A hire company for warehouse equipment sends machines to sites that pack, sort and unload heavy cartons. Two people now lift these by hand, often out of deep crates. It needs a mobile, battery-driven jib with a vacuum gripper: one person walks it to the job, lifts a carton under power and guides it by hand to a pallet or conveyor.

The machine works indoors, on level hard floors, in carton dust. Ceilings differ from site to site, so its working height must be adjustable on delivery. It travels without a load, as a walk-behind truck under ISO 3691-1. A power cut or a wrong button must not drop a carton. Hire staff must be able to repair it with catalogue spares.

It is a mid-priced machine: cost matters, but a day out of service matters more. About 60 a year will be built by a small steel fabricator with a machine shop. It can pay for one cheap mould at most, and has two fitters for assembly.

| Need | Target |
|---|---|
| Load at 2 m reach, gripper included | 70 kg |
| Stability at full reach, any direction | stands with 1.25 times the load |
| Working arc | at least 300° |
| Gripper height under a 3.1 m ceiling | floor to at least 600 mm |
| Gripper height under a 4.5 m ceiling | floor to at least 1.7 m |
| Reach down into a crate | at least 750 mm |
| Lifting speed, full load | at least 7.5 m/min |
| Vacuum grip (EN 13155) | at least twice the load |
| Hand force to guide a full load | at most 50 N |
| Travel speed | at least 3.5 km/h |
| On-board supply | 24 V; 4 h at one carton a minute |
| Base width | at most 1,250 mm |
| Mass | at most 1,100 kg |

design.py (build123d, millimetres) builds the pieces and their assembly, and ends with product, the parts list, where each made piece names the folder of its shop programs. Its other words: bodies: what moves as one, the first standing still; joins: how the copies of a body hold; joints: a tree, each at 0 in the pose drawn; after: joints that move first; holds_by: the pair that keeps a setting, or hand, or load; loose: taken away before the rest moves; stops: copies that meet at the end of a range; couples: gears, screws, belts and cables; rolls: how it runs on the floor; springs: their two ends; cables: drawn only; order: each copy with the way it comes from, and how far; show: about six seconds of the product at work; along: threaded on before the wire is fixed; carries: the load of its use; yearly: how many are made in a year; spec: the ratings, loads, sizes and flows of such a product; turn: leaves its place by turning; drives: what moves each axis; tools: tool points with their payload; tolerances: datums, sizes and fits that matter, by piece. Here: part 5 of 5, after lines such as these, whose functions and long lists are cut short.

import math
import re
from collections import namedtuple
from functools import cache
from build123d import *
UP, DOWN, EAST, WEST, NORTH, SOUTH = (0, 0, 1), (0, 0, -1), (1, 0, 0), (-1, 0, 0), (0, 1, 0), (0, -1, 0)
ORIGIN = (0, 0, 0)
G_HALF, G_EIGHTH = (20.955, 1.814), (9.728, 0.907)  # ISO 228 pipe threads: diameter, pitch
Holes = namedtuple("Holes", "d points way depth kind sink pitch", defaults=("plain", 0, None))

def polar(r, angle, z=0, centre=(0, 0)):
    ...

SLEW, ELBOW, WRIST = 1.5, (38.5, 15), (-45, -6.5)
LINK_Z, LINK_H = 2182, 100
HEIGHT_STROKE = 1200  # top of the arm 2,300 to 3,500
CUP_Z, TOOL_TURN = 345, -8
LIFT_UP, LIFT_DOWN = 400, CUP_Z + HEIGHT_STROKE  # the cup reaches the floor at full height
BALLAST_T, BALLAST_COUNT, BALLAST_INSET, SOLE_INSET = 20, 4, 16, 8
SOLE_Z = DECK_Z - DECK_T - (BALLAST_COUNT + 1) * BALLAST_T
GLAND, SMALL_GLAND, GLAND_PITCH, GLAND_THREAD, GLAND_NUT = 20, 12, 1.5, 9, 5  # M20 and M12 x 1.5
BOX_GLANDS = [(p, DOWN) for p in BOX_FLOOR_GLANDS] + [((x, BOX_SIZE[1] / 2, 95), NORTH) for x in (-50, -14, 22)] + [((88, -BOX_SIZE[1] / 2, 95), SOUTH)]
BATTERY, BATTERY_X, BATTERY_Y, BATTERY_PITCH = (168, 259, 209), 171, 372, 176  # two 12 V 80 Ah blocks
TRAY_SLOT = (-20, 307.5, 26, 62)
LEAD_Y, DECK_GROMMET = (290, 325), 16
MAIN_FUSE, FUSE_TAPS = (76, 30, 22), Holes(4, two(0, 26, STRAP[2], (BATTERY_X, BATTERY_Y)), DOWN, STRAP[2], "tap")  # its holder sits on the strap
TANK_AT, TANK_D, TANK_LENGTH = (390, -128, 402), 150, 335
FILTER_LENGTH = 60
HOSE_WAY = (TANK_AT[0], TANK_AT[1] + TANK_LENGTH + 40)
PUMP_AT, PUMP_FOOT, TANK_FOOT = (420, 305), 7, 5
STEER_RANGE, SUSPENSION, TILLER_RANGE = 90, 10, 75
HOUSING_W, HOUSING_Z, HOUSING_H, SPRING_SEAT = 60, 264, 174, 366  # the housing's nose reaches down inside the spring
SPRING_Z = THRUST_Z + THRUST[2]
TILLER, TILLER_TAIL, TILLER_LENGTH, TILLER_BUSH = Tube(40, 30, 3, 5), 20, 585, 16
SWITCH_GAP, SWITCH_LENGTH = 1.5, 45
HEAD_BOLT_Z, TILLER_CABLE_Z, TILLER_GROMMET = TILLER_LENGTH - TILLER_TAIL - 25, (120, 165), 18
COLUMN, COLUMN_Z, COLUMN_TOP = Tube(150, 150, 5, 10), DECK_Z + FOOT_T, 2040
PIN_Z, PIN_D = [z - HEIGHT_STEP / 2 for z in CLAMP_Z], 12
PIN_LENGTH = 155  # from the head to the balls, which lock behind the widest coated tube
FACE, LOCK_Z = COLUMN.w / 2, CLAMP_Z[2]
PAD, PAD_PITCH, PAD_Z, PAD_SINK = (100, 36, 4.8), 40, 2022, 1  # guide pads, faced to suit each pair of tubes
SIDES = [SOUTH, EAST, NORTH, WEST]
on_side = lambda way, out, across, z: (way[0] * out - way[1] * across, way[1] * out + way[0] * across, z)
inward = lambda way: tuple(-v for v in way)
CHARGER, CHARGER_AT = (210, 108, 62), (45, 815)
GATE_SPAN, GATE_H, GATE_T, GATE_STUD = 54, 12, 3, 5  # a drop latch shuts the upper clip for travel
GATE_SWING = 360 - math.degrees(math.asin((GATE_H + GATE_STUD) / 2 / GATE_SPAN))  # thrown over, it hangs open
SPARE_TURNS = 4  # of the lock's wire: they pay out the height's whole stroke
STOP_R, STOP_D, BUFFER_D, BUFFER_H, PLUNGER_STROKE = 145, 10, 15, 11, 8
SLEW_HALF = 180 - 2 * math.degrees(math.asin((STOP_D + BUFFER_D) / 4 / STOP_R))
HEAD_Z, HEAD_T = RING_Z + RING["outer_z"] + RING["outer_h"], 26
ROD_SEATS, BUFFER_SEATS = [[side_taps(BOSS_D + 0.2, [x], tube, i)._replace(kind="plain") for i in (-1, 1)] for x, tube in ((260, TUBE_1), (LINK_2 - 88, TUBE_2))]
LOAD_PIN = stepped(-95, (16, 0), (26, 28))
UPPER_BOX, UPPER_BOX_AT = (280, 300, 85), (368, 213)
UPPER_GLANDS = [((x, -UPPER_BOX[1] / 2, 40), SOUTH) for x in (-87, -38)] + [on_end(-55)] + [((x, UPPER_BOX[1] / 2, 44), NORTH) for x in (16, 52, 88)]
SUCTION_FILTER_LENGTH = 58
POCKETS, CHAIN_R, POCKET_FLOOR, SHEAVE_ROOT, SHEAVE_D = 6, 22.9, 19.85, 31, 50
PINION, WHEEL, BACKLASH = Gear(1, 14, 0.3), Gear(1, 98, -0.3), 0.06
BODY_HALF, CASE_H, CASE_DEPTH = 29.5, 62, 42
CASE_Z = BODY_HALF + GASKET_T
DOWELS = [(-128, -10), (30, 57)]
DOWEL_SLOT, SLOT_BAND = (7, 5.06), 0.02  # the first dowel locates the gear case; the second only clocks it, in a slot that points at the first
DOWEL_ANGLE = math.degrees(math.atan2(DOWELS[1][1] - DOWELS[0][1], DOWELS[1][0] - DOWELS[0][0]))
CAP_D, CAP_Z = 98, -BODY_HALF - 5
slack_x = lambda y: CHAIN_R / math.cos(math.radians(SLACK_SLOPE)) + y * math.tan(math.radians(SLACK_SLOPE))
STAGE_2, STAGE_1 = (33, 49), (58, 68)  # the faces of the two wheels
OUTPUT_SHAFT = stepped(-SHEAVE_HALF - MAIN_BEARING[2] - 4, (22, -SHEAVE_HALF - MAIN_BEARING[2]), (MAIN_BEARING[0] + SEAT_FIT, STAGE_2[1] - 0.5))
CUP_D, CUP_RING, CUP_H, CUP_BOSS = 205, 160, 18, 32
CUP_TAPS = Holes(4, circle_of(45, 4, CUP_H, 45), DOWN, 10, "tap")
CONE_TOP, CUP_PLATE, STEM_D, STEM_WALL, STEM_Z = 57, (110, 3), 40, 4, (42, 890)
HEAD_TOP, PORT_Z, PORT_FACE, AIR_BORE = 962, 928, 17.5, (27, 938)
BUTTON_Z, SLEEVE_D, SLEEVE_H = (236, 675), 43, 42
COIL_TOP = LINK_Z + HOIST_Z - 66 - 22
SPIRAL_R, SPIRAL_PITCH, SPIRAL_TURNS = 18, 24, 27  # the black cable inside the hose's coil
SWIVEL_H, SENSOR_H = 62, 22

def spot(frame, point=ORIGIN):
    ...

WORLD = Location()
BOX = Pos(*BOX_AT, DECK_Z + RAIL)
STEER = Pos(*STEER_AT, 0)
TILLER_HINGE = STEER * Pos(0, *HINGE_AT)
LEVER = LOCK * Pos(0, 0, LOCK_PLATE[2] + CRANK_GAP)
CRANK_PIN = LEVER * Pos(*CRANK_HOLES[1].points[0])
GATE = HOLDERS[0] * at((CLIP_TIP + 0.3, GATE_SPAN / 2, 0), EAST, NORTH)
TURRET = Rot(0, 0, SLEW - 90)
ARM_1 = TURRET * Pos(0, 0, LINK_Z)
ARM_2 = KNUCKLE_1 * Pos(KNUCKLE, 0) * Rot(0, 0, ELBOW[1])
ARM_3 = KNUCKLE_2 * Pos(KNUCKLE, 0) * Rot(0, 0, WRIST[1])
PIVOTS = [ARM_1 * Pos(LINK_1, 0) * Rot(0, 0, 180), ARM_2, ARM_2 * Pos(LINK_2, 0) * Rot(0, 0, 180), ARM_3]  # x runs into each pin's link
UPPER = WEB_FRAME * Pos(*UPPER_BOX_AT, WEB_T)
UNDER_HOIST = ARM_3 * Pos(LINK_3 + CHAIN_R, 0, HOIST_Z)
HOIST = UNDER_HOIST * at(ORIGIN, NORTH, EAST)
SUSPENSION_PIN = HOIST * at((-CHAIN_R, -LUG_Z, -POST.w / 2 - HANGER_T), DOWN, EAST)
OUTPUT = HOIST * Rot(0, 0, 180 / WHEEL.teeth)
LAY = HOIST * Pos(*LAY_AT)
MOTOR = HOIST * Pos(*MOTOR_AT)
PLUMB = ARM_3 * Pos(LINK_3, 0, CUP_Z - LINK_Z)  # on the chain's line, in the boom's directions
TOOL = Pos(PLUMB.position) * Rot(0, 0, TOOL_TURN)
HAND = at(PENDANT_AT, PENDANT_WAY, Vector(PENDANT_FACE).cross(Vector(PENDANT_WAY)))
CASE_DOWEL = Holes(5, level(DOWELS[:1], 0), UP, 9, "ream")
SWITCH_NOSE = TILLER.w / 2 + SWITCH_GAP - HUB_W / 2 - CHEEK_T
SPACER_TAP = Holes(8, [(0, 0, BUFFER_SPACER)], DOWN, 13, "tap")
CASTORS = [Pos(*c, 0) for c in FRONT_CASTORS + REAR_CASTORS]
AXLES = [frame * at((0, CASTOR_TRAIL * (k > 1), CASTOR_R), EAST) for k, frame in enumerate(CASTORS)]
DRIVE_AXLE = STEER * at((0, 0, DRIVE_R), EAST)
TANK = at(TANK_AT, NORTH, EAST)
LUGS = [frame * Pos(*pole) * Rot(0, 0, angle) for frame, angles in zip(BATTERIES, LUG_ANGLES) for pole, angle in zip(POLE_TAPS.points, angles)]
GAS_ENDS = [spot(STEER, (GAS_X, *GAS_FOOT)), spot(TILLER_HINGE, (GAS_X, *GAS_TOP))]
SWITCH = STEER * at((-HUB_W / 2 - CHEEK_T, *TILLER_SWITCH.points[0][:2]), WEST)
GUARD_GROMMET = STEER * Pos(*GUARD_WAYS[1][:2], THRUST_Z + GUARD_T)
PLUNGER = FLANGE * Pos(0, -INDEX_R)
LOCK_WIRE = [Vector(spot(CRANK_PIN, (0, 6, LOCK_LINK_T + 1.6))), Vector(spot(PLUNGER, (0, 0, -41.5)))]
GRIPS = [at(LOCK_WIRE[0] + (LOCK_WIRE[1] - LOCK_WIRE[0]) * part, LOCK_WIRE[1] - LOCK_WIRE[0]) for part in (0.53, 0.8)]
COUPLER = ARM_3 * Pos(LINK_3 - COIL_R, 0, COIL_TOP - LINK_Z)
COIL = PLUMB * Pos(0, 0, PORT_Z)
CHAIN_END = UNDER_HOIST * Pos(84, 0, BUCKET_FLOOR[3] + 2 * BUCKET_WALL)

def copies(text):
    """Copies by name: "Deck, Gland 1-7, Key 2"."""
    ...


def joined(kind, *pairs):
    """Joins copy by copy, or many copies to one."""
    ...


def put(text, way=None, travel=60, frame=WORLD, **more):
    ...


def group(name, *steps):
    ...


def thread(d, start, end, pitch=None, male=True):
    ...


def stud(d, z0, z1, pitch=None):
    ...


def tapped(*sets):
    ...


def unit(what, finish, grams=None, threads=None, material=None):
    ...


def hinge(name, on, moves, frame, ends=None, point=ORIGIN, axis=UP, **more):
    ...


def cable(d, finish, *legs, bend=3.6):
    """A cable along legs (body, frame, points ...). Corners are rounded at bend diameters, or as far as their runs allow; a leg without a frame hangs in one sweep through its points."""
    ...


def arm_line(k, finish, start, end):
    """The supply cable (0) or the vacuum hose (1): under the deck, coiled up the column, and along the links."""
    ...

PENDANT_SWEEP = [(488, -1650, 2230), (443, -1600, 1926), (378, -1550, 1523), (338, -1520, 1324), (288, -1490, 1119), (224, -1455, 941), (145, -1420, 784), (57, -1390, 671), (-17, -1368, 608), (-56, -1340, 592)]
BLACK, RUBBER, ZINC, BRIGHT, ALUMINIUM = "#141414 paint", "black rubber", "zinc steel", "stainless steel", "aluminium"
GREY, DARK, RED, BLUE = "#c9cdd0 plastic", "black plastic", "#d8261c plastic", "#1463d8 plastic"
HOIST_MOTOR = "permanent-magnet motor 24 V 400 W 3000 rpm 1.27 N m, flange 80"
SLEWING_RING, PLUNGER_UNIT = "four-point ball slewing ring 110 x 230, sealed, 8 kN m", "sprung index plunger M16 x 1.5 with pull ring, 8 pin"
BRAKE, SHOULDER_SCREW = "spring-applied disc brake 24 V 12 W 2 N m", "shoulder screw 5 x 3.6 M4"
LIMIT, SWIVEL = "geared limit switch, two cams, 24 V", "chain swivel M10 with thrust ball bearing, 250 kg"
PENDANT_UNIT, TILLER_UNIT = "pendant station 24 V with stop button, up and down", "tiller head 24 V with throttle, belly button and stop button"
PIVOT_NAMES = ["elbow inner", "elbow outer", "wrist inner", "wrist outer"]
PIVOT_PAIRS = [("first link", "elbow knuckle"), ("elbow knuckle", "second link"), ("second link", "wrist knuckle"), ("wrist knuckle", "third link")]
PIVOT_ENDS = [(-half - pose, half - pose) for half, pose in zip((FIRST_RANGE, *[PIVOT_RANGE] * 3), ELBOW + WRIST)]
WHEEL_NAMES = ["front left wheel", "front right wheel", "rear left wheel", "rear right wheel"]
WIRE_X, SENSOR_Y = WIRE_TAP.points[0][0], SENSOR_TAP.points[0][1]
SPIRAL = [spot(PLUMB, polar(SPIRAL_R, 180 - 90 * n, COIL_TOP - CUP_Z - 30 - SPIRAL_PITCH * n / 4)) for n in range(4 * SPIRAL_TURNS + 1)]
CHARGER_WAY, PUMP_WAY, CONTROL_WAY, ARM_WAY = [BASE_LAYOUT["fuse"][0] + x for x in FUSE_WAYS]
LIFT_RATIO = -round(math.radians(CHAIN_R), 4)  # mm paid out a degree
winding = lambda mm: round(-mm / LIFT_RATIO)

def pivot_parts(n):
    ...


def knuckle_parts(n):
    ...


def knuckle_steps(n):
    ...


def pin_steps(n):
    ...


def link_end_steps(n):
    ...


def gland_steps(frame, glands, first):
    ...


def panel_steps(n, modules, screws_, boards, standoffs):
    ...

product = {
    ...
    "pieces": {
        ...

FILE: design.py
        "Plunger pin": unit(PLUNGER_UNIT, BRIGHT, material="steel"),
        "Rope grip": unit("rope grip for 2 wire", BRIGHT, material="stainless steel"),
        "Buffer pin": unit("slotted spring pin ISO 8752 10 x 30", "blackened steel", material="spring steel"),
        "Slew buffer": unit("polyurethane bush 10 x 15 x 11, 95 Shore A", RUBBER, material="polyurethane"),
        "Inner race": unit(SLEWING_RING, "steel", 3300, material="steel"),
        "Outer race": unit(SLEWING_RING, "polished steel", 3400, material="steel"),
        "Grommet": unit("open grommet 40", RUBBER, material="rubber"),
        "Fold buffer": unit("parabolic rubber buffer 34 x 41, stud M8", RUBBER, threads=stud(8, 0, -9), material="rubber"),
        "Buffer spacer": unit("hexagon spacer M8 x 25, stud and socket", "blackened steel", threads=stud(8, 0, -10) + tapped(SPACER_TAP), material="steel"),
        "Cable clamp": unit("twin line clamp 10/12", DARK, material="PA6"),
        "Cable tie": unit("cable tie 4 x 100", DARK, material="PA6"),
        "Bearing cup": unit("taper roller bearing 32006, 30 x 55 x 17", "steel", 55, material="steel"),
        "Bearing cone": unit("taper roller bearing 32006, 30 x 55 x 17", "steel", 115, material="steel"),
        "Pivot seal": unit("shaft seal 38 x 55 x 4", RUBBER, material="rubber NBR"),
        "Pivot shim": unit("shim ring DIN 988 20 x 28, picked to suit", "steel", material="steel"),
        "Torque screw": unit("shoulder screw DIN 923 M6 x 16, with thread lock", BRIGHT, threads=stud(6, 0, -9), material="steel"),
        "Hoist shim": unit("shim ring 17 x 30, picked to suit", "steel", material="steel"),
        "Chain stop": unit("round end stop for 4 x 12 chain, pinned through the last link", DARK, 20, material="PA6"),
        "Beam plug": unit("tube plug 60 x 60", DARK, material="LDPE"),
        "Motor stator": unit(HOIST_MOTOR, "dark grey paint", 2300),
        "Motor rotor": unit(HOIST_MOTOR, "steel", 1000),
        "Coupling": unit("sealed dry slip coupling 36 x 36, bores 10 with flats, set to 0.5 N m", "steel", 170),
        "Input seal": unit("shaft seal 10 x 22 x 7", RUBBER, material="rubber NBR"),
        "Output seal": unit("shaft seal 25 x 32 x 4", RUBBER, material="rubber NBR"),
        "Small inner ring": {"bought": "BEARING 6000"}, "Small outer ring": {"bought": "BEARING 6000"},
        "Main inner ring": {"bought": "BEARING 6003"}, "Main outer ring": {"bought": "BEARING 6003"},
        "Key": unit("parallel key DIN 6885 A 5 x 5 x 16", "steel", material="steel"),
        "Lay key": unit("parallel key DIN 6885 A 4 x 4 x 14", "steel", material="steel"),
        "Chain wheel": unit("hardened six-pocket chain wheel for 4 x 12 chain", "blackened steel", material="steel"),
        "Wheel washer": unit("shaft end washer 6.6 x 25 x 2", ZINC, material="steel"),
        "Limit switch": unit(LIMIT, "#e6b800 plastic", 170),
        "Limit switch shaft": unit(LIMIT, "steel", 8, threads=stud(6, OUTPUT_SHAFT[0][1], OUTPUT_SHAFT[0][1] + 8), material="steel"),  # its M6 stud is set with thread locker
        "Brake magnet": unit(BRAKE, ZINC, 750),
        "Brake disc": unit(BRAKE, "dark brown plastic", 50),
        "Hose coupler": unit("push-in coupler 10 with mounting stud M6", DARK, 18, [thread(6, (0, -11, 22), (0, -11, 30))]),
        "Spiral hose": unit("polyurethane spiral hose 10 x 6.5, 66 across, 11.5 m", BLUE, 630, material="TPU"),
        "Swivel eye": unit(SWIVEL, ZINC, material="steel"),
        "Swivel body": unit(SWIVEL, ZINC, threads=stud(10, 0, -12), material="steel"),
        "Hose elbow": unit("push-in elbow G1/8 for 10 hose", "nickel", 9, [thread(G_EIGHTH[0], (PORT_FACE, 0, PORT_Z), (PORT_FACE - 5, 0, PORT_Z), G_EIGHTH[1])]),
        "Feed-through": unit("vacuum-tight two-pole feed-through M5", "nickel", threads=stud(5, 0, -6), material="brass"),
        "Release button": unit("sealed push button M16 x 1, 24 V 2 A", BRIGHT, 18, stud(16, 0, -12, 1)),
        "Suction cup": unit("flat suction cup 205 with cleats, NBR on a steel plate, G1/2", RUBBER, 620, tapped(CUP_TAPS, Holes(G_HALF[0], [(0, 0, CUP_BOSS)], DOWN, 17, pitch=G_HALF[1]))),
        "Pendant": unit(PENDANT_UNIT, "#f2d411 plastic", 330),
        "Pendant boot": unit(PENDANT_UNIT, RUBBER, 20),
        "Pendant screw": unit(PENDANT_UNIT, ZINC, 2),
        "Stop button": unit(PENDANT_UNIT, RED, 30),
        "Hoist button": unit(PENDANT_UNIT, DARK, 15),
    },
    "bodies": {
        "frame": copies("Deck, Sole plate, Outer column"),
        **{name: copies(f"Castor hub {k + 1}, Castor tyre {k + 1}") for k, name in enumerate(WHEEL_NAMES)},
        "left castor": copies("Swivel fork 1, Castor axle 3, Axle nut 3"),
        "right castor": copies("Swivel fork 2, Castor axle 4, Axle nut 4"),
        "steering": copies("Steering shaft, Wheel plate, Wheel guard, Guard grommet, Thrust bearing, Drive case, Drive screw 1-4, Yoke hub, Yoke cheek 1-2, Yoke bolt, Yoke nut, Tiller stop 1-2, Tiller switch, Tiller pin, Tiller clip, Spring stud 1"),
        "drive wheel": copies("Drive hub, Drive tyre"),
        "tiller": copies("Tiller, Tiller bush 1-2, Tiller washer 1-2, Tiller grommet 1-2, Tiller head, Belly button, Driver stop button, Handle bolt, Handle nut, Spring boss, Spring stud 2"),
        "lock lever": copies("Lock crank, Lever rod, Lever grip, Crank pin"),
        "lock link": copies("Lock link"),
        "holder gate": copies("Holder gate"),
        "height pin": copies("Height pin 1"),
        "catch pin": copies("Height pin 2"),
        "mast": copies("Inner column, Foot pad 1-4, Pad screw 1-8, Column flange, Plunger body, Buffer pin, Slew buffer, Inner race, Ring screw 1-12"),
        "plunger": copies("Plunger pin"),
        "first link": copies(f"""First link, Outer race, Index disc, Slew stop, Stop screw, Head plate, Head bolt 1-8, Head washer 1-8, Head nut 1-8, Cover floor, Floor screw 1-4, Head cover, Insert 9-14, Cover screw 1-6, Link foot, Link screw 1-6,
            End plate, Tail cap, Wide stop pad, Short upper fork, Short lower fork, Grommet, Buffer sleeve, Buffer stud, Buffer rod 1-2, Fold buffer 1-2, {pivot_parts(1)}"""),
        "elbow knuckle": copies(f"{knuckle_parts(1)}, Cable tie 1-2"),
        "second link": copies(f"Second link, Buffer boss, Buffer spacer, Fold buffer 3-4, Plate screw 1-2, Cable clamp 1-2, Cable clamp screw 1-2, End cap 1-2, Stop pad 1-2, Upper fork 1-2, Lower fork 1-2, {pivot_parts(2)}, {pivot_parts(3)}"),
        "wrist knuckle": copies(f"{knuckle_parts(2)}, Cable tie 3-4"),
        "third link": copies(f"""Third link, End cap 3, Stop pad 3, Upper fork 3, Lower fork 3, {pivot_parts(4)}, Tool socket, Spigot, Changer bolt, Clamp washer 6, Boom post, Boom beam, Beam plug, Boom web, Hoist cheek 1-2,
            Load pin, Keeper screw, Hoist shim 1-2, Hoist nut, Torque screw, Hoist body, Chain race, Race screw 1-3, Chain stripper, Stripper screw 1-2, Chain guide, Guide screw 1-2, Chain stop,
            Input seal 1-2, Output seal, Case gasket, Gear case, Case dowel 1-2, Case screw 1-5, Fill plug, Anvil plug, Motor stator, Motor screw 1-4, Small outer ring 1-4, Main outer ring 1-2, Bearing cap, Limit switch,
            Cap screw 1-3, Limit screw 1-3, Brake magnet, Brake screw 1-3, Brake cover, Brake cover screw 1-2, Container hanger, Hanger screw 1-2, Chain container, Container bolt 1-4, Container nut 1-4, Hose coupler, Spiral hose,
            Hoist box, Hoist box lid, Sealing washer 5-8, Box screw 5-8, Lid screw 5-8, Gland 8-13, Gland nut 8-15, Small gland 1-2, Valve vent, Small gland nut 1-3, Suction filter, Sounder, Vacuum meter,
            Hoist panel, Panel screw 5-8, Standoff 5-12, Relay board 2, Grip board, Board screw 5-12, Hoist controller, Release valve, Terminal block 2,
            Module screw 9-14, Pendant, Pendant boot, Pendant screw 1-2, Stop button, Hoist button 1-2"""),  # the pendant hangs free on its cable and goes where the hand takes it
        "hoist rotor": copies("Motor rotor, Coupling, Input pinion, Small inner ring 3-4, Brake disc"),
        "layshaft": copies("Layshaft, Lay key, Lay wheel, Small inner ring 1-2"),
        "chain wheel": copies("Output shaft, Main inner ring 1-2, Key 1-2, Chain wheel, Output wheel, Wheel washer, Wheel screw, Limit switch shaft"),
        "hook": copies("Swivel eye"),
        "tool": copies("""Stem, Swivel body, Stem head, Hose elbow, Feed-through, Vacuum sensor, Stem seal 1-2, Button sleeve 1-2, Release button 1-2, Hose collar, Collar screw 1-2, Collar nut 1-2, Stem foot, Suction cup, Cup housing,
            Cup plate, Cup screw 1-4"""),
    },
    "joins": [
        *joined(  # MAG welds
            "weld", "Box rail 1-2 to Deck", "Outer column to Column foot", "Gusset 1-4 to Column foot", "Gusset 1-4 to Outer column", "Holder arm 1-2, Lock plate to Outer column", "Column flange to Inner column",
            "Drive cheek 1-2 to Drive back plate", "Drive cheek 1-2 to Steering housing", "Steering shaft to Wheel plate", "Yoke cheek 1-2 to Yoke hub", "Spring boss to Tiller",
            "Link foot, End plate, Tail cap, Buffer sleeve to First link", "Short upper fork, Short lower fork to End plate",
            "End cap 1-2, Upper fork 1-2, Lower fork 1-2, Buffer boss to Second link", "End cap 3, Upper fork 3, Lower fork 3, Tool socket to Third link",
            "Boom post to Spigot", "Boom beam, Boom web to Boom post", "Boom web, Hoist cheek 1-2 to Boom beam"),
        *joined(  # press fits
            "press", "Standoff 1-4 to Base panel", "Standoff 5-12 to Hoist panel", "Steering bush 1-2 to Steering housing", "Tiller stop 1-2 to Yoke cheek 1", "Tiller stop 1-2 to Yoke cheek 2", "Tiller bush 1-2 to Tiller",
            "Buffer pin to Column flange", "Slew buffer to Buffer pin", "Bearing cup 1-8 to Knuckle 1-2", "Pivot seal 1-8 to Knuckle 1-2", "Beam plug to Boom beam", "Case dowel 1-2 to Hoist body",
            "Small inner ring 1-2 to Layshaft", "Small inner ring 3-4 to Input pinion", "Main inner ring 1-2 to Output shaft", "Lay wheel to Layshaft", "Input seal 1, Output seal to Hoist body", "Input seal 2 to Gear case"),
        *joined("press", "Insert 1-8 to Top pad 1-4", "Insert 9-14 to Head cover", "Gate insert 1-2 to Holder clip 1"),  # knurled, and set with heat
        *joined("press", "Battery gauge to Control box", "Vacuum meter to Hoist box", "Deck grommet 1-3 to Deck", "Tiller grommet 1-2 to Tiller", "Guard grommet to Wheel guard", "Grommet to First link"),  # each snaps in behind the wall with its own lip
        *joined("clamp", "Hose collar to Stem"),
        *joined("glue", "Wide stop pad to End plate", "Stop pad 1-3 to End cap 1-3"),
    ],
    "joints": [
        *[hinge(f"{side} castor", "frame", f"{side} castor", frame, point=(0, 0, SOLE_Z - 20)) for side, frame in zip(("left", "right"), CASTORS[2:])],
        *[hinge(name, on, name, axle) for name, on, axle in zip(WHEEL_NAMES, ("frame", "frame", "left castor", "right castor"), AXLES)],
        {"name": "steering", "type": "turn-slide", "on": "frame", "moves": "steering", "at": spot(STEER, (0, 0, HOUSING_Z + HOUSING_H / 2)), "axis": UP,
         "range": {"slide": [0, SUSPENSION], "turn": [-STEER_RANGE, STEER_RANGE]}},  # the spring presses the wheel onto the floor with 1,290 N; it also drops 10 into a dip
        hinge("drive wheel", "steering", "drive wheel", DRIVE_AXLE),
        hinge("tiller", "steering", "tiller", TILLER_HINGE, (-TILLER_RANGE, 0), axis=EAST, holds_by="hand"),  # let go, the gas spring raises it
        hinge("holder gate", "frame", "holder gate", GATE, (0, GATE_SWING), (0, 0, GATE_T / 2), DOWN, holds_by="hand"),  # its weight keeps it on the stud
        *[{"name": name, "type": "slide", "on": "frame", "moves": name, "at": [0, 0, z], "axis": EAST, "range": [0, PIN_LENGTH + 10], "loose": True} for name, z in zip(("height pin", "catch pin"), PIN_Z)],
        # The height is set at installation, with the arm slung from a fork truck. Either pin carries the weight alone, in steps of 200; the screws take up the play
        {"name": "height", "type": "slide", "on": "frame", "moves": "mast", "at": [0, 0, COLUMN_TOP], "axis": UP, "range": [0, HEIGHT_STROKE], "after": {"height pin": PIN_LENGTH + 10, "catch pin": PIN_LENGTH + 10}, "holds_by": ["Clamp screw-1", "Inner column-1"]},
        hinge("lock lever", "frame", "lock lever", LEVER, (0, 180), after={"slew": -SLEW}, holds_by=["Crank washer-1", "Lock crank-1"]),
        hinge("lock link", "lock lever", "lock link", CRANK_PIN, slack=True),
        {"name": "plunger", "type": "slide", "on": "mast", "moves": "plunger", "at": spot(PLUNGER), "axis": UP, "range": [0, PLUNGER_STROKE]},
        hinge("slew", "mast", "first link", TURRET, (-SLEW_HALF - SLEW, SLEW_HALF - SLEW), (0, 0, HEAD_Z - 12), holds_by="hand"),
        *[hinge(name, *pair, frame, ends, (0, 0, LINK_H / 2), holds_by="hand") for name, pair, frame, ends in zip(PIVOT_NAMES, PIVOT_PAIRS, PIVOTS, PIVOT_ENDS)],
        hinge("chain wheel", "third link", "chain wheel", HOIST, (winding(-LIFT_DOWN), winding(LIFT_UP))),
        hinge("layshaft", "third link", "layshaft", LAY, point=(0, 0, STAGE_2[1])),
        hinge("hoist rotor", "third link", "hoist rotor", MOTOR, point=(0, 0, STAGE_2[1])),
        {"name": "lift", "type": "cord", "on": "third link", "moves": "hook", "at": spot(UNDER_HOIST, (-CHAIN_R, 0, 0)), "axis": DOWN, "range": [-LIFT_UP, LIFT_DOWN]},
        hinge("tool swivel", "hook", "tool", TOOL, point=(0, 0, HEAD_TOP + 12)),  # the spiral hose and its cable allow about two turns each way
    ],
    "stops": [
        {"joint": "steering.slide", "at": SUSPENSION, "between": ["Steering shaft-1", "Steering bush-1"]},
        {"joint": "steering.turn", "at": STEER_RANGE, "between": ["Yoke cheek-1", "Drive cheek-1"]},
        {"joint": "steering.turn", "at": -STEER_RANGE, "between": ["Yoke cheek-2", "Drive cheek-2"]},
        {"joint": "tiller", "at": 0, "between": ["Tiller-1", "Tiller stop-1"]},
        {"joint": "tiller", "at": -TILLER_RANGE, "between": ["Tiller-1", "Tiller stop-2"]},
        *[{"joint": "holder gate", "at": round(end, 2), "between": ["Holder gate-1", "Gate stud-2"]} for end in (0, GATE_SWING)],
        {"joint": "height", "at": 0, "between": ["Inner column-1", "Column foot-1"]},
        {"joint": "height", "at": HEIGHT_STROKE, "between": ["Foot pad-4", "Clamp screw-5"]},
        {"joint": "lock lever", "at": 0, "between": ["Lever rod-1", "Lever stop-1"]},
        {"joint": "lock lever", "at": 180, "between": ["Lever rod-1", "Lever stop-2"]},
        *[{"joint": "slew", "at": round(i * SLEW_HALF - SLEW, 2), "between": ["Slew stop-1", "Slew buffer-1"]} for i in (-1, 1)],
        *[{"joint": name, "at": round(end, 2), "between": [f"Knuckle-{k // 2 + 1}", f"Stop pad-{k}" if k else "Wide stop pad-1"]} for k, (name, ends) in enumerate(zip(PIVOT_NAMES, PIVOT_ENDS)) for end in ends],
    ],
    "couples": [
        {"follows": "lift", "drive": "chain wheel", "ratio": LIFT_RATIO, "drum": "Chain wheel-1"},
        {"follows": "layshaft", "drive": "chain wheel", "ratio": -WHEEL.teeth / PINION.teeth, "between": ["Layshaft-1", "Output wheel-1"]},
        {"follows": "hoist rotor", "drive": "layshaft", "ratio": -WHEEL.teeth / PINION.teeth, "between": ["Input pinion-1", "Lay wheel-1"]},
        {"follows": "plunger", "drive": "lock lever", "ratio": PLUNGER_STROKE / 180, "cable": True},  # the crank gives 24: the plunger follows the first 8, then the wire hangs slack
    ],
    "drives": [
        # 1.27 N m x 49 x 0.85 would give 53 N m; the coupling caps it at 20.8 N m, or 910 N in the chain: 1.3 times the rated load, under the 1.5 that may tip the machine. 367 degrees a second are 8.8 m/min.
        # The brake is keyed and geared to the chain wheel, behind the coupling: it holds 2 N m against the rated load's 0.32.
        {"joint": "chain wheel", "by": ["Motor stator-1", "Motor rotor-1"], "rated": 20.8, "peak": 20.8, "speed": 367, "brake": True},
        {"joint": "drive wheel", "by": ["Drive case-1", "Drive hub-1"], "rated": 40, "peak": 90, "speed": 640, "brake": True},
    ],
    "tools": [{"on": "Suction cup-1", "at": spot(TOOL), "payload_kg": 67}],  # 70 kg with the stem and cup
    "rolls": {"along": SOUTH, "wheels": [["drive wheel", "Drive tyre-1"], *[[name, f"Castor tyre-{k + 1}"] for k, name in enumerate(WHEEL_NAMES)]], "driven_by": "drive wheel"},
    "springs": [
        {"copy": "Wheel spring-1", "from": ["steering", spot(STEER, (0, 0, SPRING_Z))], "to": ["frame", spot(STEER, (0, 0, SPRING_SEAT))]},
        {"copy": "Gas spring-1", "from": ["steering", GAS_ENDS[0]], "to": ["tiller", GAS_ENDS[1]]},
        {"copy": "Spiral hose-1", "from": ["tool", spot(COIL)], "to": ["third link", spot(COIL, (0, 0, COIL_TOP - CUP_Z - PORT_Z))]},  # a hose that stretches like a spring and carries nothing
    ],
    # Supply: two 12 V 80 Ah batteries in series through the 80 A fuse > isolator > main contactor > 24 V drive rail, 70 A peak, in 16 mm2. Neither pole lies on the frame.
    # Branch fuses: charger (12 A, ahead of the isolator) 20 A; pump 15 A and control 3 A (both ahead of the contactor); arm (behind the contactor) 40 A. Each relay board has 1 A of its own.
    # Drive motor (21 A, 50 A peak), its brake and Hall sensors: traction controller, by the 10 mm drive cable.
    # Throttle, belly button, the driver's stop button and the tiller switch: the traction controller's plug and the lower board, by the 7 mm tiller cable.
    # Travel needs the tiller between 12 and 63 degrees, no load on the chain and the charger unplugged; otherwise the wheel's brake closes.
    # Pump (7.5 A, own driver): the terminals, by the 7 mm pump cable; its vacuum switch is wired to that driver, and stops it at 0.75 bar.
    # Hoist box: the 12 mm arm cable (2 x 6 + 5 x 0.75 mm2): drive rail, 40 A peak; control supply, the stop pair, "no load" and the battery gauge's contact.
    # Hoist motor (17 A) and brake (0.5 A): hoist controller, always at full torque. Up and down buttons, each in series with its limit cam: relays K2 and K3 of the upper board, to the controller's plug.
    # Grip board, from the upper board's fuse. "No load": the load pin's output, on while the chain pulls under 60 N. "Vacuum": the meter's contact, shut over 0.52 bar at the sensor in the stem head: twice the rated load on the cup.
    # Release valve (0.33 A): a stem button sets it only with no load and no down command. It then vents the cup and shuts the reservoir, which the pump fills, until the next down command.
    # With a load on the chain, or a dead load pin, the valve has no supply: no button, and no short in the 4 mm five-core spiral cable, can drop the load.
    # Up needs no load or vacuum, and a charged battery; down always works. A load without vacuum sets off the flashing sounder.
    # Stop: the pendant's and the driver's buttons, in series, hold K1 of both boards, and the lower K1 holds the main contactor. Both brakes close without current; pump, meter and sounder run on.
    "cables": [
        cable(6, "blackened steel", ("hook", TOOL, (0, 0, HEAD_TOP + SWIVEL_H)),  # the 4 x 12 load chain
              ("third link", UNDER_HOIST, (-CHAIN_R, 0, CHAIN_R), (slack_x(-CHAIN_R), 0, CHAIN_R), (slack_x(90), 0, -90), (84, 0, -250)), ("third link", CHAIN_END, (0, 0, 6)), bend=CHAIN_R / 6),
        cable(2, BRIGHT, ("lock lever", WORLD, LOCK_WIRE[0]),  # the wire is hooked in the link's eye, and the link stays in line with it
              *[("frame", grip, ORIGIN) for grip in GRIPS], ("plunger", WORLD, LOCK_WIRE[1])),
        cable(2, BRIGHT, ("frame", GRIPS[0], (2, 0, 0)),  # its spare length for the height hangs coiled between the two grips
              ("frame", WORLD, *[(5 + 0.3 * u + 0.5 * n, -136 + u, 1876 + v) for n in range(4 * SPARE_TURNS + 1) for u, v, _ in [polar(72, -45 - 90 * n)]]), ("frame", GRIPS[1], (2, 0, 0)), bend=25),
        arm_line(0, RUBBER, [("frame", BOX, (42, 0, 55.5), (42, 0, 125), (100, 0, 125), (100, 0, -81))], [("third link", UPPER, (-87, -270, 25), (-87, -190, 40), (-87, -150, 40), (-87, -106, 36))]),
        arm_line(1, RUBBER, [("frame", WORLD, (*HOSE_WAY, TANK_AT[2] - 32), (*HOSE_WAY, 250), (100, 270, 250))], [("third link", UPPER, (-45, -280, 25), (-38, -190, 40), (-38, -105, 40), (20, -60, 52), (20, 8, 52), (54, 8, 52))]),
        cable(10, BLUE, ("third link", UPPER, (90, 8, 44), (UPPER_BOX[0] / 2 - GLAND_THREAD, 8, 44))),
        cable(10, BLUE, ("third link", UPPER, (UPPER_BOX[0] / 2 + SUCTION_FILTER_LENGTH, 8, 44), (250, 8, 44)), ("third link", COUPLER, (0, -75, 0), (0, -22, 0))),
        cable(16, RUBBER, ("frame", TANK, (0, 0, TANK_LENGTH + FILTER_LENGTH), (0, 0, PUMP_AT[1] - TANK_AT[1]))),
        cable(4, RUBBER, ("frame", TANK, (0, -30, TANK_LENGTH + 25), (0, -70, TANK_LENGTH + 25), (15, -70, TANK_LENGTH + 125), (15, -24, TANK_LENGTH + 125))),
        cable(6, BLUE, ("third link", UPPER, (72, 8, 61.5), (72, 8, 76), (72, 118, 60), (100, 118, 44), (UPPER_BOX[0] / 2 - GLAND_THREAD, 118, 44))),
        cable(7, "red rubber", ("frame", LUGS[0], (25, 0, 3)), ("frame", WORLD, (TRAY_SLOT[0], LEAD_Y[0], 536), (TRAY_SLOT[0], LEAD_Y[0], 240)),
              ("frame", BOX, (100, -66, -91), (100, -66, 112), (-50, -40, 112), (-50, -40, 80), (-89.5, -40, 80))),
        *[cable(7, "red rubber", ("frame", lug, (25, 0, 3), (95, 0, 3)), ("frame", WORLD, (BATTERY_X + i * MAIN_FUSE[0] / 2, BATTERY_Y, 536))) for lug, i in zip(LUGS[1:3], (-1, 1))],
        cable(7, RUBBER, ("frame", LUGS[3], (25, 0, 3), (165, 0, 3)), ("frame", WORLD, (TRAY_SLOT[0], 455, 536), (TRAY_SLOT[0], LEAD_Y[1], 480), (TRAY_SLOT[0], LEAD_Y[1], 240)),
              ("frame", BOX, (100, -33, -91), (100, -33, 100), (57, -16, 100), (57, -16, 55.5))),
        cable(7, "red rubber", ("frame", BOX, (-89.5, -22, 80), (-50, -22, 80), (-5, 30, 118), (38, 52, 118), (38, 52, 87.5))),
        cable(7, "red rubber", ("frame", BOX, (58, 52, 87.5), (58, 52, 140), (-86, 26, 140), (-86, 26, 59.5))),
        cable(7, RUBBER, ("frame", BOX, (57, -2, 55.5), (57, -2, 105), (-62, 26, 105), (-62, 26, 59.5))),
        *[cable(d, "red rubber", ("frame", BOX, *points)) for d, points in (  # to and from the branch fuses
            (4, [(CHARGER_WAY, -48, 37.5), (CHARGER_WAY, -48, 68), (-89.5, -40, 68)]),
            (4, [(-89.5, -22, 68), (-40, -22, 68), (PUMP_WAY, -76, 72), (PUMP_WAY, -76, 37.5)]),
            (4, [(PUMP_WAY, -48, 37.5), (PUMP_WAY, -48, 76), (27, -18, 76), (27, -18, 55.5)]),
            (3, [(-89.5, -22, 74), (-40, -26, 74), (CONTROL_WAY, -76, 80), (CONTROL_WAY, -76, 37.5)]),
            (3, [(CONTROL_WAY, -48, 37.5), (CONTROL_WAY, -48, 72), (47, -18, 72), (47, -18, 55.5)]),
            (5, [(63, 52, 82), (78, 52, 82), (78, -76, 72), (ARM_WAY, -76, 62), (ARM_WAY, -76, 37.5)]),
            (5, [(ARM_WAY, -48, 37.5), (ARM_WAY, -48, 84), (37, -18, 84), (37, -18, 55.5)]))],
        cable(10, RUBBER, ("frame", BOX, (-14, 26, 59.5), (-14, 26, 95), (-14, 190, 95)), ("frame", WORLD, (120, 555, 330), (200, 640, 330)), ("steering", STEER, (-80, 110, 320), (72, 125, 320)), ("steering", GUARD_GROMMET, (0, 0, 80), (0, 0, -95))),
        cable(7, RUBBER, ("frame", BOX, (-50, 67, 59.5), (-50, 67, 95), (-50, 215, 95)),  # its bight pays out for the lowered tiller at full lock
              ("frame", WORLD, (-20, 590, 275), (60, 595, 275), (260, 620, 500)), ("tiller", TILLER_HINGE, (0, -65, 84), (0, -3, 128), (0, -5, TILLER_LENGTH - TILLER_TAIL))),
        cable(4, RUBBER, ("steering", SWITCH, (0, 0, SWITCH_NOSE + SWITCH_LENGTH), (0, 0, 60)), ("tiller", TILLER_HINGE, (-70, -60, 110), (0, -45, TILLER_CABLE_Z[1]), (0, 2, TILLER_CABLE_Z[1]), (10, -4, 220), (10, -5, TILLER_LENGTH - TILLER_TAIL))),
        cable(7, RUBBER, ("frame", BOX, (27, 2, 55.5), (22, 2, 95), (22, 165, 95)), ("frame", WORLD, (PUMP_AT[0], 535, 378), (PUMP_AT[0], PUMP_AT[1] + 195, 378))),

        cable(6, RUBBER, ("frame", WORLD, (-45, FACE + 45, CHARGER_AT[1] - CHARGER[1] / 2), (-45, FACE + 45, 600), (-80, 185, 426)), ("frame", BOX, (88, -150, 95), (88, -88, 95), (CHARGER_WAY, -76, 85), (CHARGER_WAY, -76, 37.5))),
        *[cable(3, "blue rubber", ("frame", BOX, *points)) for points in (
            [(47, -12, 55.5), (47, -12, 92), (-8, -42, 92), (-8, -42, 19.1)],
            [(-50, -14, 19.1), (-50, -14, 60), (15, 8, 66), (15, 52, 66), (15, 52, 35), (31, 52, 35)],
            [(-50, -70, 19.1), (-50, -70, 62), (10, -30, 66), (37, -9, 72), (37, -9, 55.5)],
            [(-26, -78, 96), (-26, -55, 96), (47, -7, 100), (47, -7, 55.5)])],
        *[cable(d, "red rubber", ("third link", UPPER, *points)) for d, points in (
            (5, [(-87, -58, 34), (-87, -42, 60), (-56, 10, 62), (-56, 30, 54), (-56, 48, 54)]),
            (5, [(-77, -58, 34), (-77, -42, 60), (-32, 10, 62), (-32, 30, 54), (-32, 48, 54)]),
            (3, [(-57, -58, 34), (-57, -48, 56), (2, -8, 66), (2, -8, 19.1)]),
            (4, [(-30, -36, 19.1), (-30, -36, 36), (-8, -70, 36), (77, -70, 36), (77, -85, 36), (77, -85, 19.1)]),  # from board to board
            (3, [(25, -58, 19.1), (25, -58, 40), (48, 36, 40), (57, 36, 40)]),  # the valve's coil
            (3, [(20, -58, 19.1), (20, -58, 38), (38, 48, 30), (57, 48, 30)]),
            (4, [(45, -58, 19.1), (45, -58, 44), (92, -100, 44), (98, -100, 32), (112, -100, 32)]),  # the sounder
            (4, [(30, -112, 19.1), (30, -112, 77), (94, -20, 77), (94, 82, 72), (94, 82, 44), (108, 82, 44)]),  # the meter
            (3, [(-40, 20, 19.1), (-40, 20, 72), (-20, 94, 72), (-20, 94, 59.5)]))],
        cable(9, RUBBER, ("third link", UPPER, (16, 58, 54), (16, 112, 54), (16, 140, 44), (16, 370, 44)), ("third link", MOTOR, (0, -110, -137), (0, -48, -137))),
        cable(6, RUBBER, ("third link", UPPER, (2, 94, 54), (52, 110, 54), (52, 140, 44), (52, 240, 44)), ("third link", MOTOR, (-190, 0, CASE_Z + CASE_H + 30), (-38, 0, CASE_Z + CASE_H + 30))),
        cable(6, RUBBER, ("third link", UPPER, (-25, 20, 19.1), (-25, 20, 70), (88, 90, 66), (88, 130, 44), (88, 205, 44)), ("third link", HOIST, (-60, 25, -135), (0, 0, -135), (0, 0, CAP_Z - 52))),
        cable(4, RUBBER, ("third link", UPPER, (20, -112, 19.1), (20, -112, 77), (-60, 20, 77), (-60, 116, 72), (-60, 128, 44), (-60, 205, 44), (-60, 340, 4), (120, 340, 4)),
              ("third link", SUSPENSION_PIN, (-50, 10, 50), (0, 0, 50), (0, 0, LOAD_PIN[-1][1]))),
        cable(4, RUBBER, ("third link", UPPER, (40, -112, 19.1), (40, -112, 70), (110, -20, 70), (110, 45, 66), (116, 45, 44), (190, 45, 44)),
              ("third link", UNDER_HOIST, (-90, 4, -76), (-CHAIN_R - SPIRAL_R, 4, -76), (-CHAIN_R - SPIRAL_R, 4, -100)), ("third link", None, *SPIRAL),  # its lowest turns lie hidden in the hose's
              ("tool", PLUMB, (WIRE_X, 0, HEAD_TOP + 80), (WIRE_X, 0, HEAD_TOP + 12))),
        cable(3, RUBBER, ("tool", PLUMB, (0, SENSOR_Y, HEAD_TOP + SENSOR_H), (0, SENSOR_Y, HEAD_TOP + 45), (-11, 11, HEAD_TOP + 45), (WIRE_X, 2, HEAD_TOP + 12))),
        cable(3, RUBBER, ("tool", PLUMB, (WIRE_X, 0, HEAD_TOP - 6), (WIRE_X, 0, AIR_BORE[1] + 1), (-6, 0, AIR_BORE[1] - 12)), ("tool", TOOL, (0, 11, BUTTON_Z[1] + 60), (0, 11, BUTTON_Z[1]), (0, 0.5, BUTTON_Z[1]))),
        cable(3, RUBBER, ("tool", TOOL, (3, 0.5, BUTTON_Z[1] - 3), (3, 11, BUTTON_Z[1] - 3), (0, 11, BUTTON_Z[0]), (0, 0.5, BUTTON_Z[0]))),
        cable(10, RUBBER, ("third link", UPPER, (-40, -36, 30), (-40, -45, 66), (70, -55, 60), (110, -55, 44), (205, -55, 44)),  # pendant cable with its own strain wires
              ("third link", None, *PENDANT_SWEEP), ("third link", HAND, (0, 0, -62), (0, 0, 8))),
    ],
    "order": [  # every screw without a lock nut gets thread locker; cables and hoses are pulled in before the lids and covers go on
        put("Sole plate"), put("Rigid fork 1-2", DOWN), *[put(f"Swivel plate {n}, Swivel fork {n}", DOWN) for n in (1, 2)], put("Castor screw 1-16", DOWN, 30),
        *[put(f"Castor hub {n}, Castor tyre {n}", DOWN, 130) for n in range(1, 5)], put("Castor axle 1-4", EAST, 90), put("Axle nut 1-4", WEST, 20),
        *[put(f"Ballast plate {n + 1}", UP) for n in range(BALLAST_COUNT)],
        group("deck", put("Deck"), put("Box rail 1-2", UP), put("Deck grommet 1-3", UP)), put("@deck", UP, 150),
        group("column", put("Column foot"), put("Outer column", UP), put("Gusset 1-4", UP), put("Holder arm 1-2", WEST), put("Lock plate", SOUTH)), put("@column", UP),
        put("Foot washer 1-4", UP), put("Foot bolt 1-4", UP, 140),
        group("drive bracket", put("Drive back plate"), put("Drive cheek 1-2", NORTH), put("Steering housing", NORTH, 80), put("Steering bush 1", DOWN), put("Steering bush 2", UP)),
        put("@drive bracket", NORTH), put("Bracket screw 1-2", NORTH, 30), put("Skirt shim 1-2", DOWN, 40), put("Bracket bolt 1-2", NORTH, 40),
        group("wheel carrier", put("Wheel plate"), put("Steering shaft", UP), put("Drive case, Drive hub, Drive tyre", DOWN), put("Wheel guard", UP, 290), put("Guard grommet", UP),
              put("Drive screw 1-4", UP, 30), put("Thrust bearing", UP, 290), put("Wheel spring", UP, 290)),
        put("@wheel carrier", DOWN, 300),
        group("yoke", put("Yoke hub"), put("Yoke cheek 1", WEST), put("Yoke cheek 2", EAST), put("Tiller stop 1-2", EAST, 80), put("Spring stud 1", EAST), put("Tiller switch", WEST)),
        put("@yoke", UP, 90), put("Yoke bolt", EAST, 90), put("Yoke nut", WEST, 20),
        group("tiller", put("Tiller"), put("Spring boss", EAST), put("Tiller bush 1", WEST), put("Tiller bush 2", EAST), put("Spring stud 2", EAST), put("Tiller grommet 1-2", SOUTH),
              put("Tiller head, Belly button, Driver stop button", UP), put("Handle bolt", EAST, 70), put("Handle nut", WEST)),
        put("@tiller", UP, 120), put("Tiller washer 1-2", UP, 90), put("Tiller pin", WEST, 80), put("Tiller clip", DOWN, 25), put("Gas spring", EAST, 30),
        group("control box", put("Control box"), *gland_steps(BOX, BOX_GLANDS, 1)), put("@control box", UP), put("Sealing washer 1-4", UP, 150), put("Box screw 1-4", UP, 150),
        group("base panel", put("Base panel"), *panel_steps(1, "Traction controller, Main contactor, Branch fuses", "1-8", "Relay board 1", "1-4")), put("@base panel", UP, 150), put("Panel screw 1-4", UP, 150),
        put("Isolator, Isolator knob", WEST), put("Isolator screw 1-2", WEST), put("Isolator nut 1-2", EAST, 15), put("Battery gauge", SOUTH, 40), put("Control box lid", UP), put("Lid screw 1-4", UP),
        put("Battery tray", UP, 260), put("Battery frame", UP, 260), put("Tray screw 1-2", UP, 260), put("Battery 1-2", UP, 260), put("Battery rod 1-2", UP, 270), put("Battery strap", UP), put("Strap nut 1-2", UP),
        put("Main fuse", UP), put("Fuse screw 1-2", UP), put("Cable lug 1-4", UP), put("Pole screw 1-4", UP), put("Hood rest 1-2", UP), put("Battery hood", UP, 260), put("Hood nut 1-2", UP),
        group("reservoir", put("Reservoir"), put("Vacuum filter", NORTH)), put("@reservoir", UP), put("Tank screw 1-2", UP), put("Vacuum pump", UP), put("Pump screw 1-4", UP),
        put("Charger", NORTH), put("Charger screw 1-4", NORTH),
        put("Holder clip 1-2", WEST), put("Holder bolt 1-2", SOUTH), put("Holder nut 1-2", NORTH), put("Jaw screw 1-4", UP, 40), put("Jaw nut 1-4", DOWN, 20),
        put("Gate insert 1-2", WEST, 20), put("Holder gate", WEST, 20), put("Gate stud 1-2", WEST, 20),
        group("mast", put("Inner column"), put("Column flange", UP), *[step for k, way in enumerate(SIDES) for step in (put(f"Foot pad {k + 1}", way), put(f"Pad screw {2 * k + 1}-{2 * k + 2}", way))],
              put("Plunger body, Plunger pin", DOWN), put("Buffer pin", UP), put("Slew buffer", UP)),
        put("@mast", UP, COLUMN_TOP - COLUMN_Z + 20),
        *[group(f"top pad {k + 1}", put(f"Top pad {k + 1}"), put(f"Insert {2 * k + 1}-{2 * k + 2}", way)) for k, way in enumerate(SIDES)],
        *[step for k, way in enumerate(SIDES) for step in (put(f"@top pad {k + 1}", path=[[0, 0, PAD[1] + 2], on_side(way, 20, 0, 0), on_side(way, 0, 300, 0)]), put(f"Top pad screw {2 * k + 1}-{2 * k + 2}", way))],
        put("Height pin 1-2", EAST, 170),
        *[put(f"{name} {numbers}", way, 40) for numbers, way in (("1-2", SOUTH), ("3-5", WEST)) for name in ("Clamp washer", "Clamp nut", "Clamp screw")],
        put("Lever stop 1-2", SOUTH), put("Crank washer", SOUTH), put("Lock crank", SOUTH), put("Crank pivot", SOUTH), put("Lever rod, Lever grip", WEST), put("Lock link", SOUTH), put("Crank pin", SOUTH), put("Rope grip 1-2", SOUTH),
        put("Index disc", UP), put("Inner race, Outer race", UP), put("Ring screw 1-12", UP), put("Head plate", UP), put("Head bolt 1-8", UP, 70), *[put(f"Head {name} {n + 1}", DOWN, 80) for n in range(8) for name in ("washer", "nut")], put("Cover floor", UP), put("Floor screw 1-4", UP),
        put("Slew stop", DOWN, 80), put("Stop screw", UP),
        group("first link", put("First link"), put("Link foot", DOWN), put("End plate", EAST, 30, ARM_1), put("Tail cap", WEST, 30, ARM_1), put("Short upper fork, Short lower fork", EAST, 30, ARM_1),
              put("Buffer sleeve", SOUTH, 110, ARM_1), put("Wide stop pad", EAST, 80, ARM_1), put("Grommet", DOWN)),
        group("head cover", put("Head cover"), put("Insert 9-14", DOWN)),
        put("@first link", UP), put("Link screw 1-6", UP, 120), put("@head cover", UP, 140), *[put(f"Cover screw {n + 1}", DOWN, 160) for n in range(6)],
        put("Buffer stud", SOUTH, 130, ARM_1), *[put(name, inward(taps.way), 30, ARM_1) for k, taps in enumerate(ROD_SEATS) for name in (f"Buffer rod {k + 1}", f"Fold buffer {k + 1}")],
        knuckle_steps(1), put("@knuckle 1", EAST, 90, ARM_1), *pin_steps(1),
        group("second link", put("Second link"), *link_end_steps(1), *link_end_steps(2), put("Buffer boss", SOUTH, 70, ARM_2), put("Stop pad 1", WEST, 80, ARM_2), put("Stop pad 2", EAST, 80, ARM_2),
              put("Buffer spacer, Plate screw 1-2", SOUTH, 30, ARM_2), put("Fold buffer 3", SOUTH, 30, ARM_2), put("Fold buffer 4", NORTH, 30, ARM_2), put("Cable clamp 1-2", DOWN), put("Cable clamp screw 1-2", DOWN)),
        put("@second link", EAST, 90, ARM_2), *pin_steps(2),
        knuckle_steps(2), put("@knuckle 2", EAST, 90, ARM_2), *pin_steps(3),
        group("third link", put("Third link"), *link_end_steps(3), put("Tool socket", EAST, 30, ARM_3), put("Stop pad 3", WEST, 80, ARM_3)),
        put("@third link", EAST, 90, ARM_3), *pin_steps(4),
        group("boom", put("Spigot"), put("Boom post", UP), put("Boom beam", UP), put("Boom web", SOUTH, 30, ARM_3), put("Hoist cheek 1-2", DOWN), put("Beam plug", EAST, 30, ARM_3)),
        put("@boom", UP, 120), put("Clamp washer 6", SOUTH, 90, ARM_3), put("Changer bolt", SOUTH, 90, ARM_3),
        group("output shaft", put("Output shaft"), put("Limit switch shaft", DOWN, 30, HOIST), put("Main inner ring 1, Main outer ring 1", UP, 90, HOIST), put("Key 1", EAST, 20, OUTPUT), put("Chain wheel", UP, 80, HOIST),
              put("Main inner ring 2, Main outer ring 2", UP, 50, HOIST), put("Chain stripper", NORTH, 30, HOIST), put("Chain race", SOUTH, 60, HOIST)),
        group("layshaft", put("Layshaft"), put("Small inner ring 1, Small outer ring 1", DOWN, 45, HOIST)),
        group("input pinion", put("Input pinion"), put("Small inner ring 3, Small outer ring 3", DOWN, 45, HOIST)),
        group("gear case", put("Gear case"), put("Input seal 2", DOWN, 70, HOIST)),
        group("motor", put("Motor stator, Motor rotor"), put("Coupling", UP, 30, HOIST)),
        group(
            "hoist", put("Hoist body"), put("Case dowel 1-2", UP, 20, HOIST), put("Input seal 1, Output seal", UP, 30, HOIST),
            *[put(name, DOWN, 100, HOIST) for name in ("@output shaft", "Race screw 1-3, Stripper screw 1-2", "Bearing cap", "Cap screw 1-3", "Limit switch", "Limit screw 1-3")],
            put("Key 2", EAST, 20, OUTPUT),
            *[put(name, UP, 100, HOIST) for name in ("@layshaft", "@input pinion", "Output wheel", "Wheel washer", "Wheel screw")], put("Lay key", EAST, 20, LAY),
            *[put(name, UP, 100, HOIST) for name in (  # the lay wheel and the last two bearings go on warm, each with its shaft standing on the anvil pin; the case gets its grease through the fill plug
                "Lay wheel", "Small inner ring 2, Small outer ring 2", "Small inner ring 4, Small outer ring 4", "Case gasket", "@gear case", "Case screw 1-5", "Fill plug")],
            put("Anvil plug", DOWN, 30, HOIST),  # set flush, with locking thread sealant
            put("@motor", DOWN, 60, HOIST), put("Motor screw 1-4", DOWN, 30, HOIST),
            *[put(name, UP, 60, HOIST) for name in ("Brake magnet, Brake disc", "Brake screw 1-3", "Brake cover", "Brake cover screw 1-2")],
            put("Container hanger", EAST, 30, HOIST), put("Hanger screw 1-2", EAST, 70, HOIST), put("Chain guide", DOWN), put("Guide screw 1-2", DOWN),
            put("Hose coupler", DOWN), put("Chain container", DOWN, 80),
            put("Container bolt 1-2", SOUTH, 30, ARM_3), put("Container bolt 3-4", NORTH, 30, ARM_3), put("Container nut 1-2", NORTH, 12, ARM_3), put("Container nut 3-4", SOUTH, 12, ARM_3),
            put("Chain stop", UP, 400)),
        put("@hoist", EAST, 120, HOIST), put("Hoist shim 1-2", EAST, 60, HOIST), put("Load pin", DOWN, 110, HOIST), put("Keeper screw", DOWN, 40, HOIST),
        put("Hoist nut", UP, 30, HOIST),  # run up to the cheek only, so that the hoist hangs on the pin alone
        put("Torque screw", DOWN, 30, HOIST),
        group("hoist box", put("Hoist box"), *gland_steps(UPPER, UPPER_GLANDS, 8), put("Suction filter, Small gland 1, Valve vent", EAST, 30, UPPER), put("Gland nut 14, Small gland nut 1, Small gland nut 3", WEST, 12, UPPER),
              put("Small gland 2", NORTH, 30, UPPER), put("Small gland nut 2", SOUTH, 12, UPPER)),
        put("@hoist box", UP, 60, UPPER), put("Sealing washer 5-8", UP, 90, UPPER), put("Box screw 5-8", UP, 90, UPPER),
        group("hoist panel", put("Hoist panel"), *panel_steps(2, "Hoist controller, Release valve", "9-14", "Relay board 2, Grip board", "5-12")), put("@hoist panel", UP, 90, UPPER),
        put("Panel screw 5-8", UP, 90, UPPER), put("Sounder, Vacuum meter", EAST, 40, UPPER), put("Gland nut 15", WEST, 28, UPPER), put("Hoist box lid", UP, 90, UPPER), put("Lid screw 5-8", UP, 90, UPPER),
        put("Cable tie 1-4", in_place="tied"),
        put("Spiral hose", DOWN),
        group("stem foot", put("Stem foot"), put("Stem seal 1", UP, 40)),
        group("stem head", put("Stem head"), put("Stem seal 2", DOWN, 40), put("Hose elbow", EAST, 20, PLUMB), put("Feed-through, Vacuum sensor", UP, 30), put("Swivel body, Swivel eye", UP, 30)),
        group("stem", put("Stem"), put("@stem head", UP), *[put(name, DOWN, STEM_Z[1] + 50) for name in ("Hose collar", "Button sleeve 2", "Button sleeve 1")], put("Release button 1-2", SOUTH, 30, TOOL),
              put("Collar screw 1-2", SOUTH, 30, TOOL), put("Collar nut 1-2", NORTH, 40, TOOL)),
        group("tool", put("Suction cup"), put("@stem foot", UP), put("Cup housing", UP), put("Cup plate", UP), put("Cup screw 1-4", UP), put("@stem", UP)),
        put("@tool", DOWN, 120),
        put("Pendant, Pendant boot, Pendant screw 1-2, Stop button, Hoist button 1-2", DOWN),
    ],
    "show": [
        {"move": {"chain wheel": winding(380)}, "seconds": 1.4},
        {"move": {"slew": -35, "elbow inner": 15, "elbow outer": 25, "wrist inner": -15, "wrist outer": -30, "tool swivel": 60}, "seconds": 1.6},
        {"move": {"chain wheel": winding(-150)}, "seconds": 1.4},
        {"move": {"chain wheel": 0, "slew": 0, "elbow inner": 0, "elbow outer": 0, "wrist inner": 0, "wrist outer": 0, "tool swivel": 0}, "seconds": 1.4},
        {"move": {"tiller": -45, "steering.turn": 25}, "seconds": 0.6},
        {"move": {"steering.turn": 0}, "seconds": 0.4},
        {"move": {"drive wheel": 200}, "seconds": 1.2},
    ],
    "tolerances": {"Gear case": {  # both flanks of the dowel slot are finished in the set-up that reams the dowel hole and bores the seats
        "features": [{"at": spot(WORLD, polar(DOWEL_SLOT[1] / 2, DOWEL_ANGLE + side, CASE_DOWEL.depth / 2, DOWELS[1])), "place": SLOT_BAND} for side in (-90, 90)]}},
    "carries": [{"on": ["Suction cup-1"], "newtons": 660}],
    "spec": {
        "grams": 880000,
        "volts": 24,
        "work": [{"drive": "chain wheel", "by": "motor", "out": "lift", "travel": LIFT_UP + LIFT_DOWN, "newtons": 690, "rated": 20800}],
        "flows": [{"of": "air", "bar": 0.7, "in": spot(TOOL, (0, 0, 10)), "out": spot(PLUMB, (PORT_FACE + 6, -1.5, PORT_Z)), "bore": 5}],  # 0.7 bar of vacuum on a tight face; a carton keeps 0.54, or 1,370 N on the 180 that the lip seals
    },
}
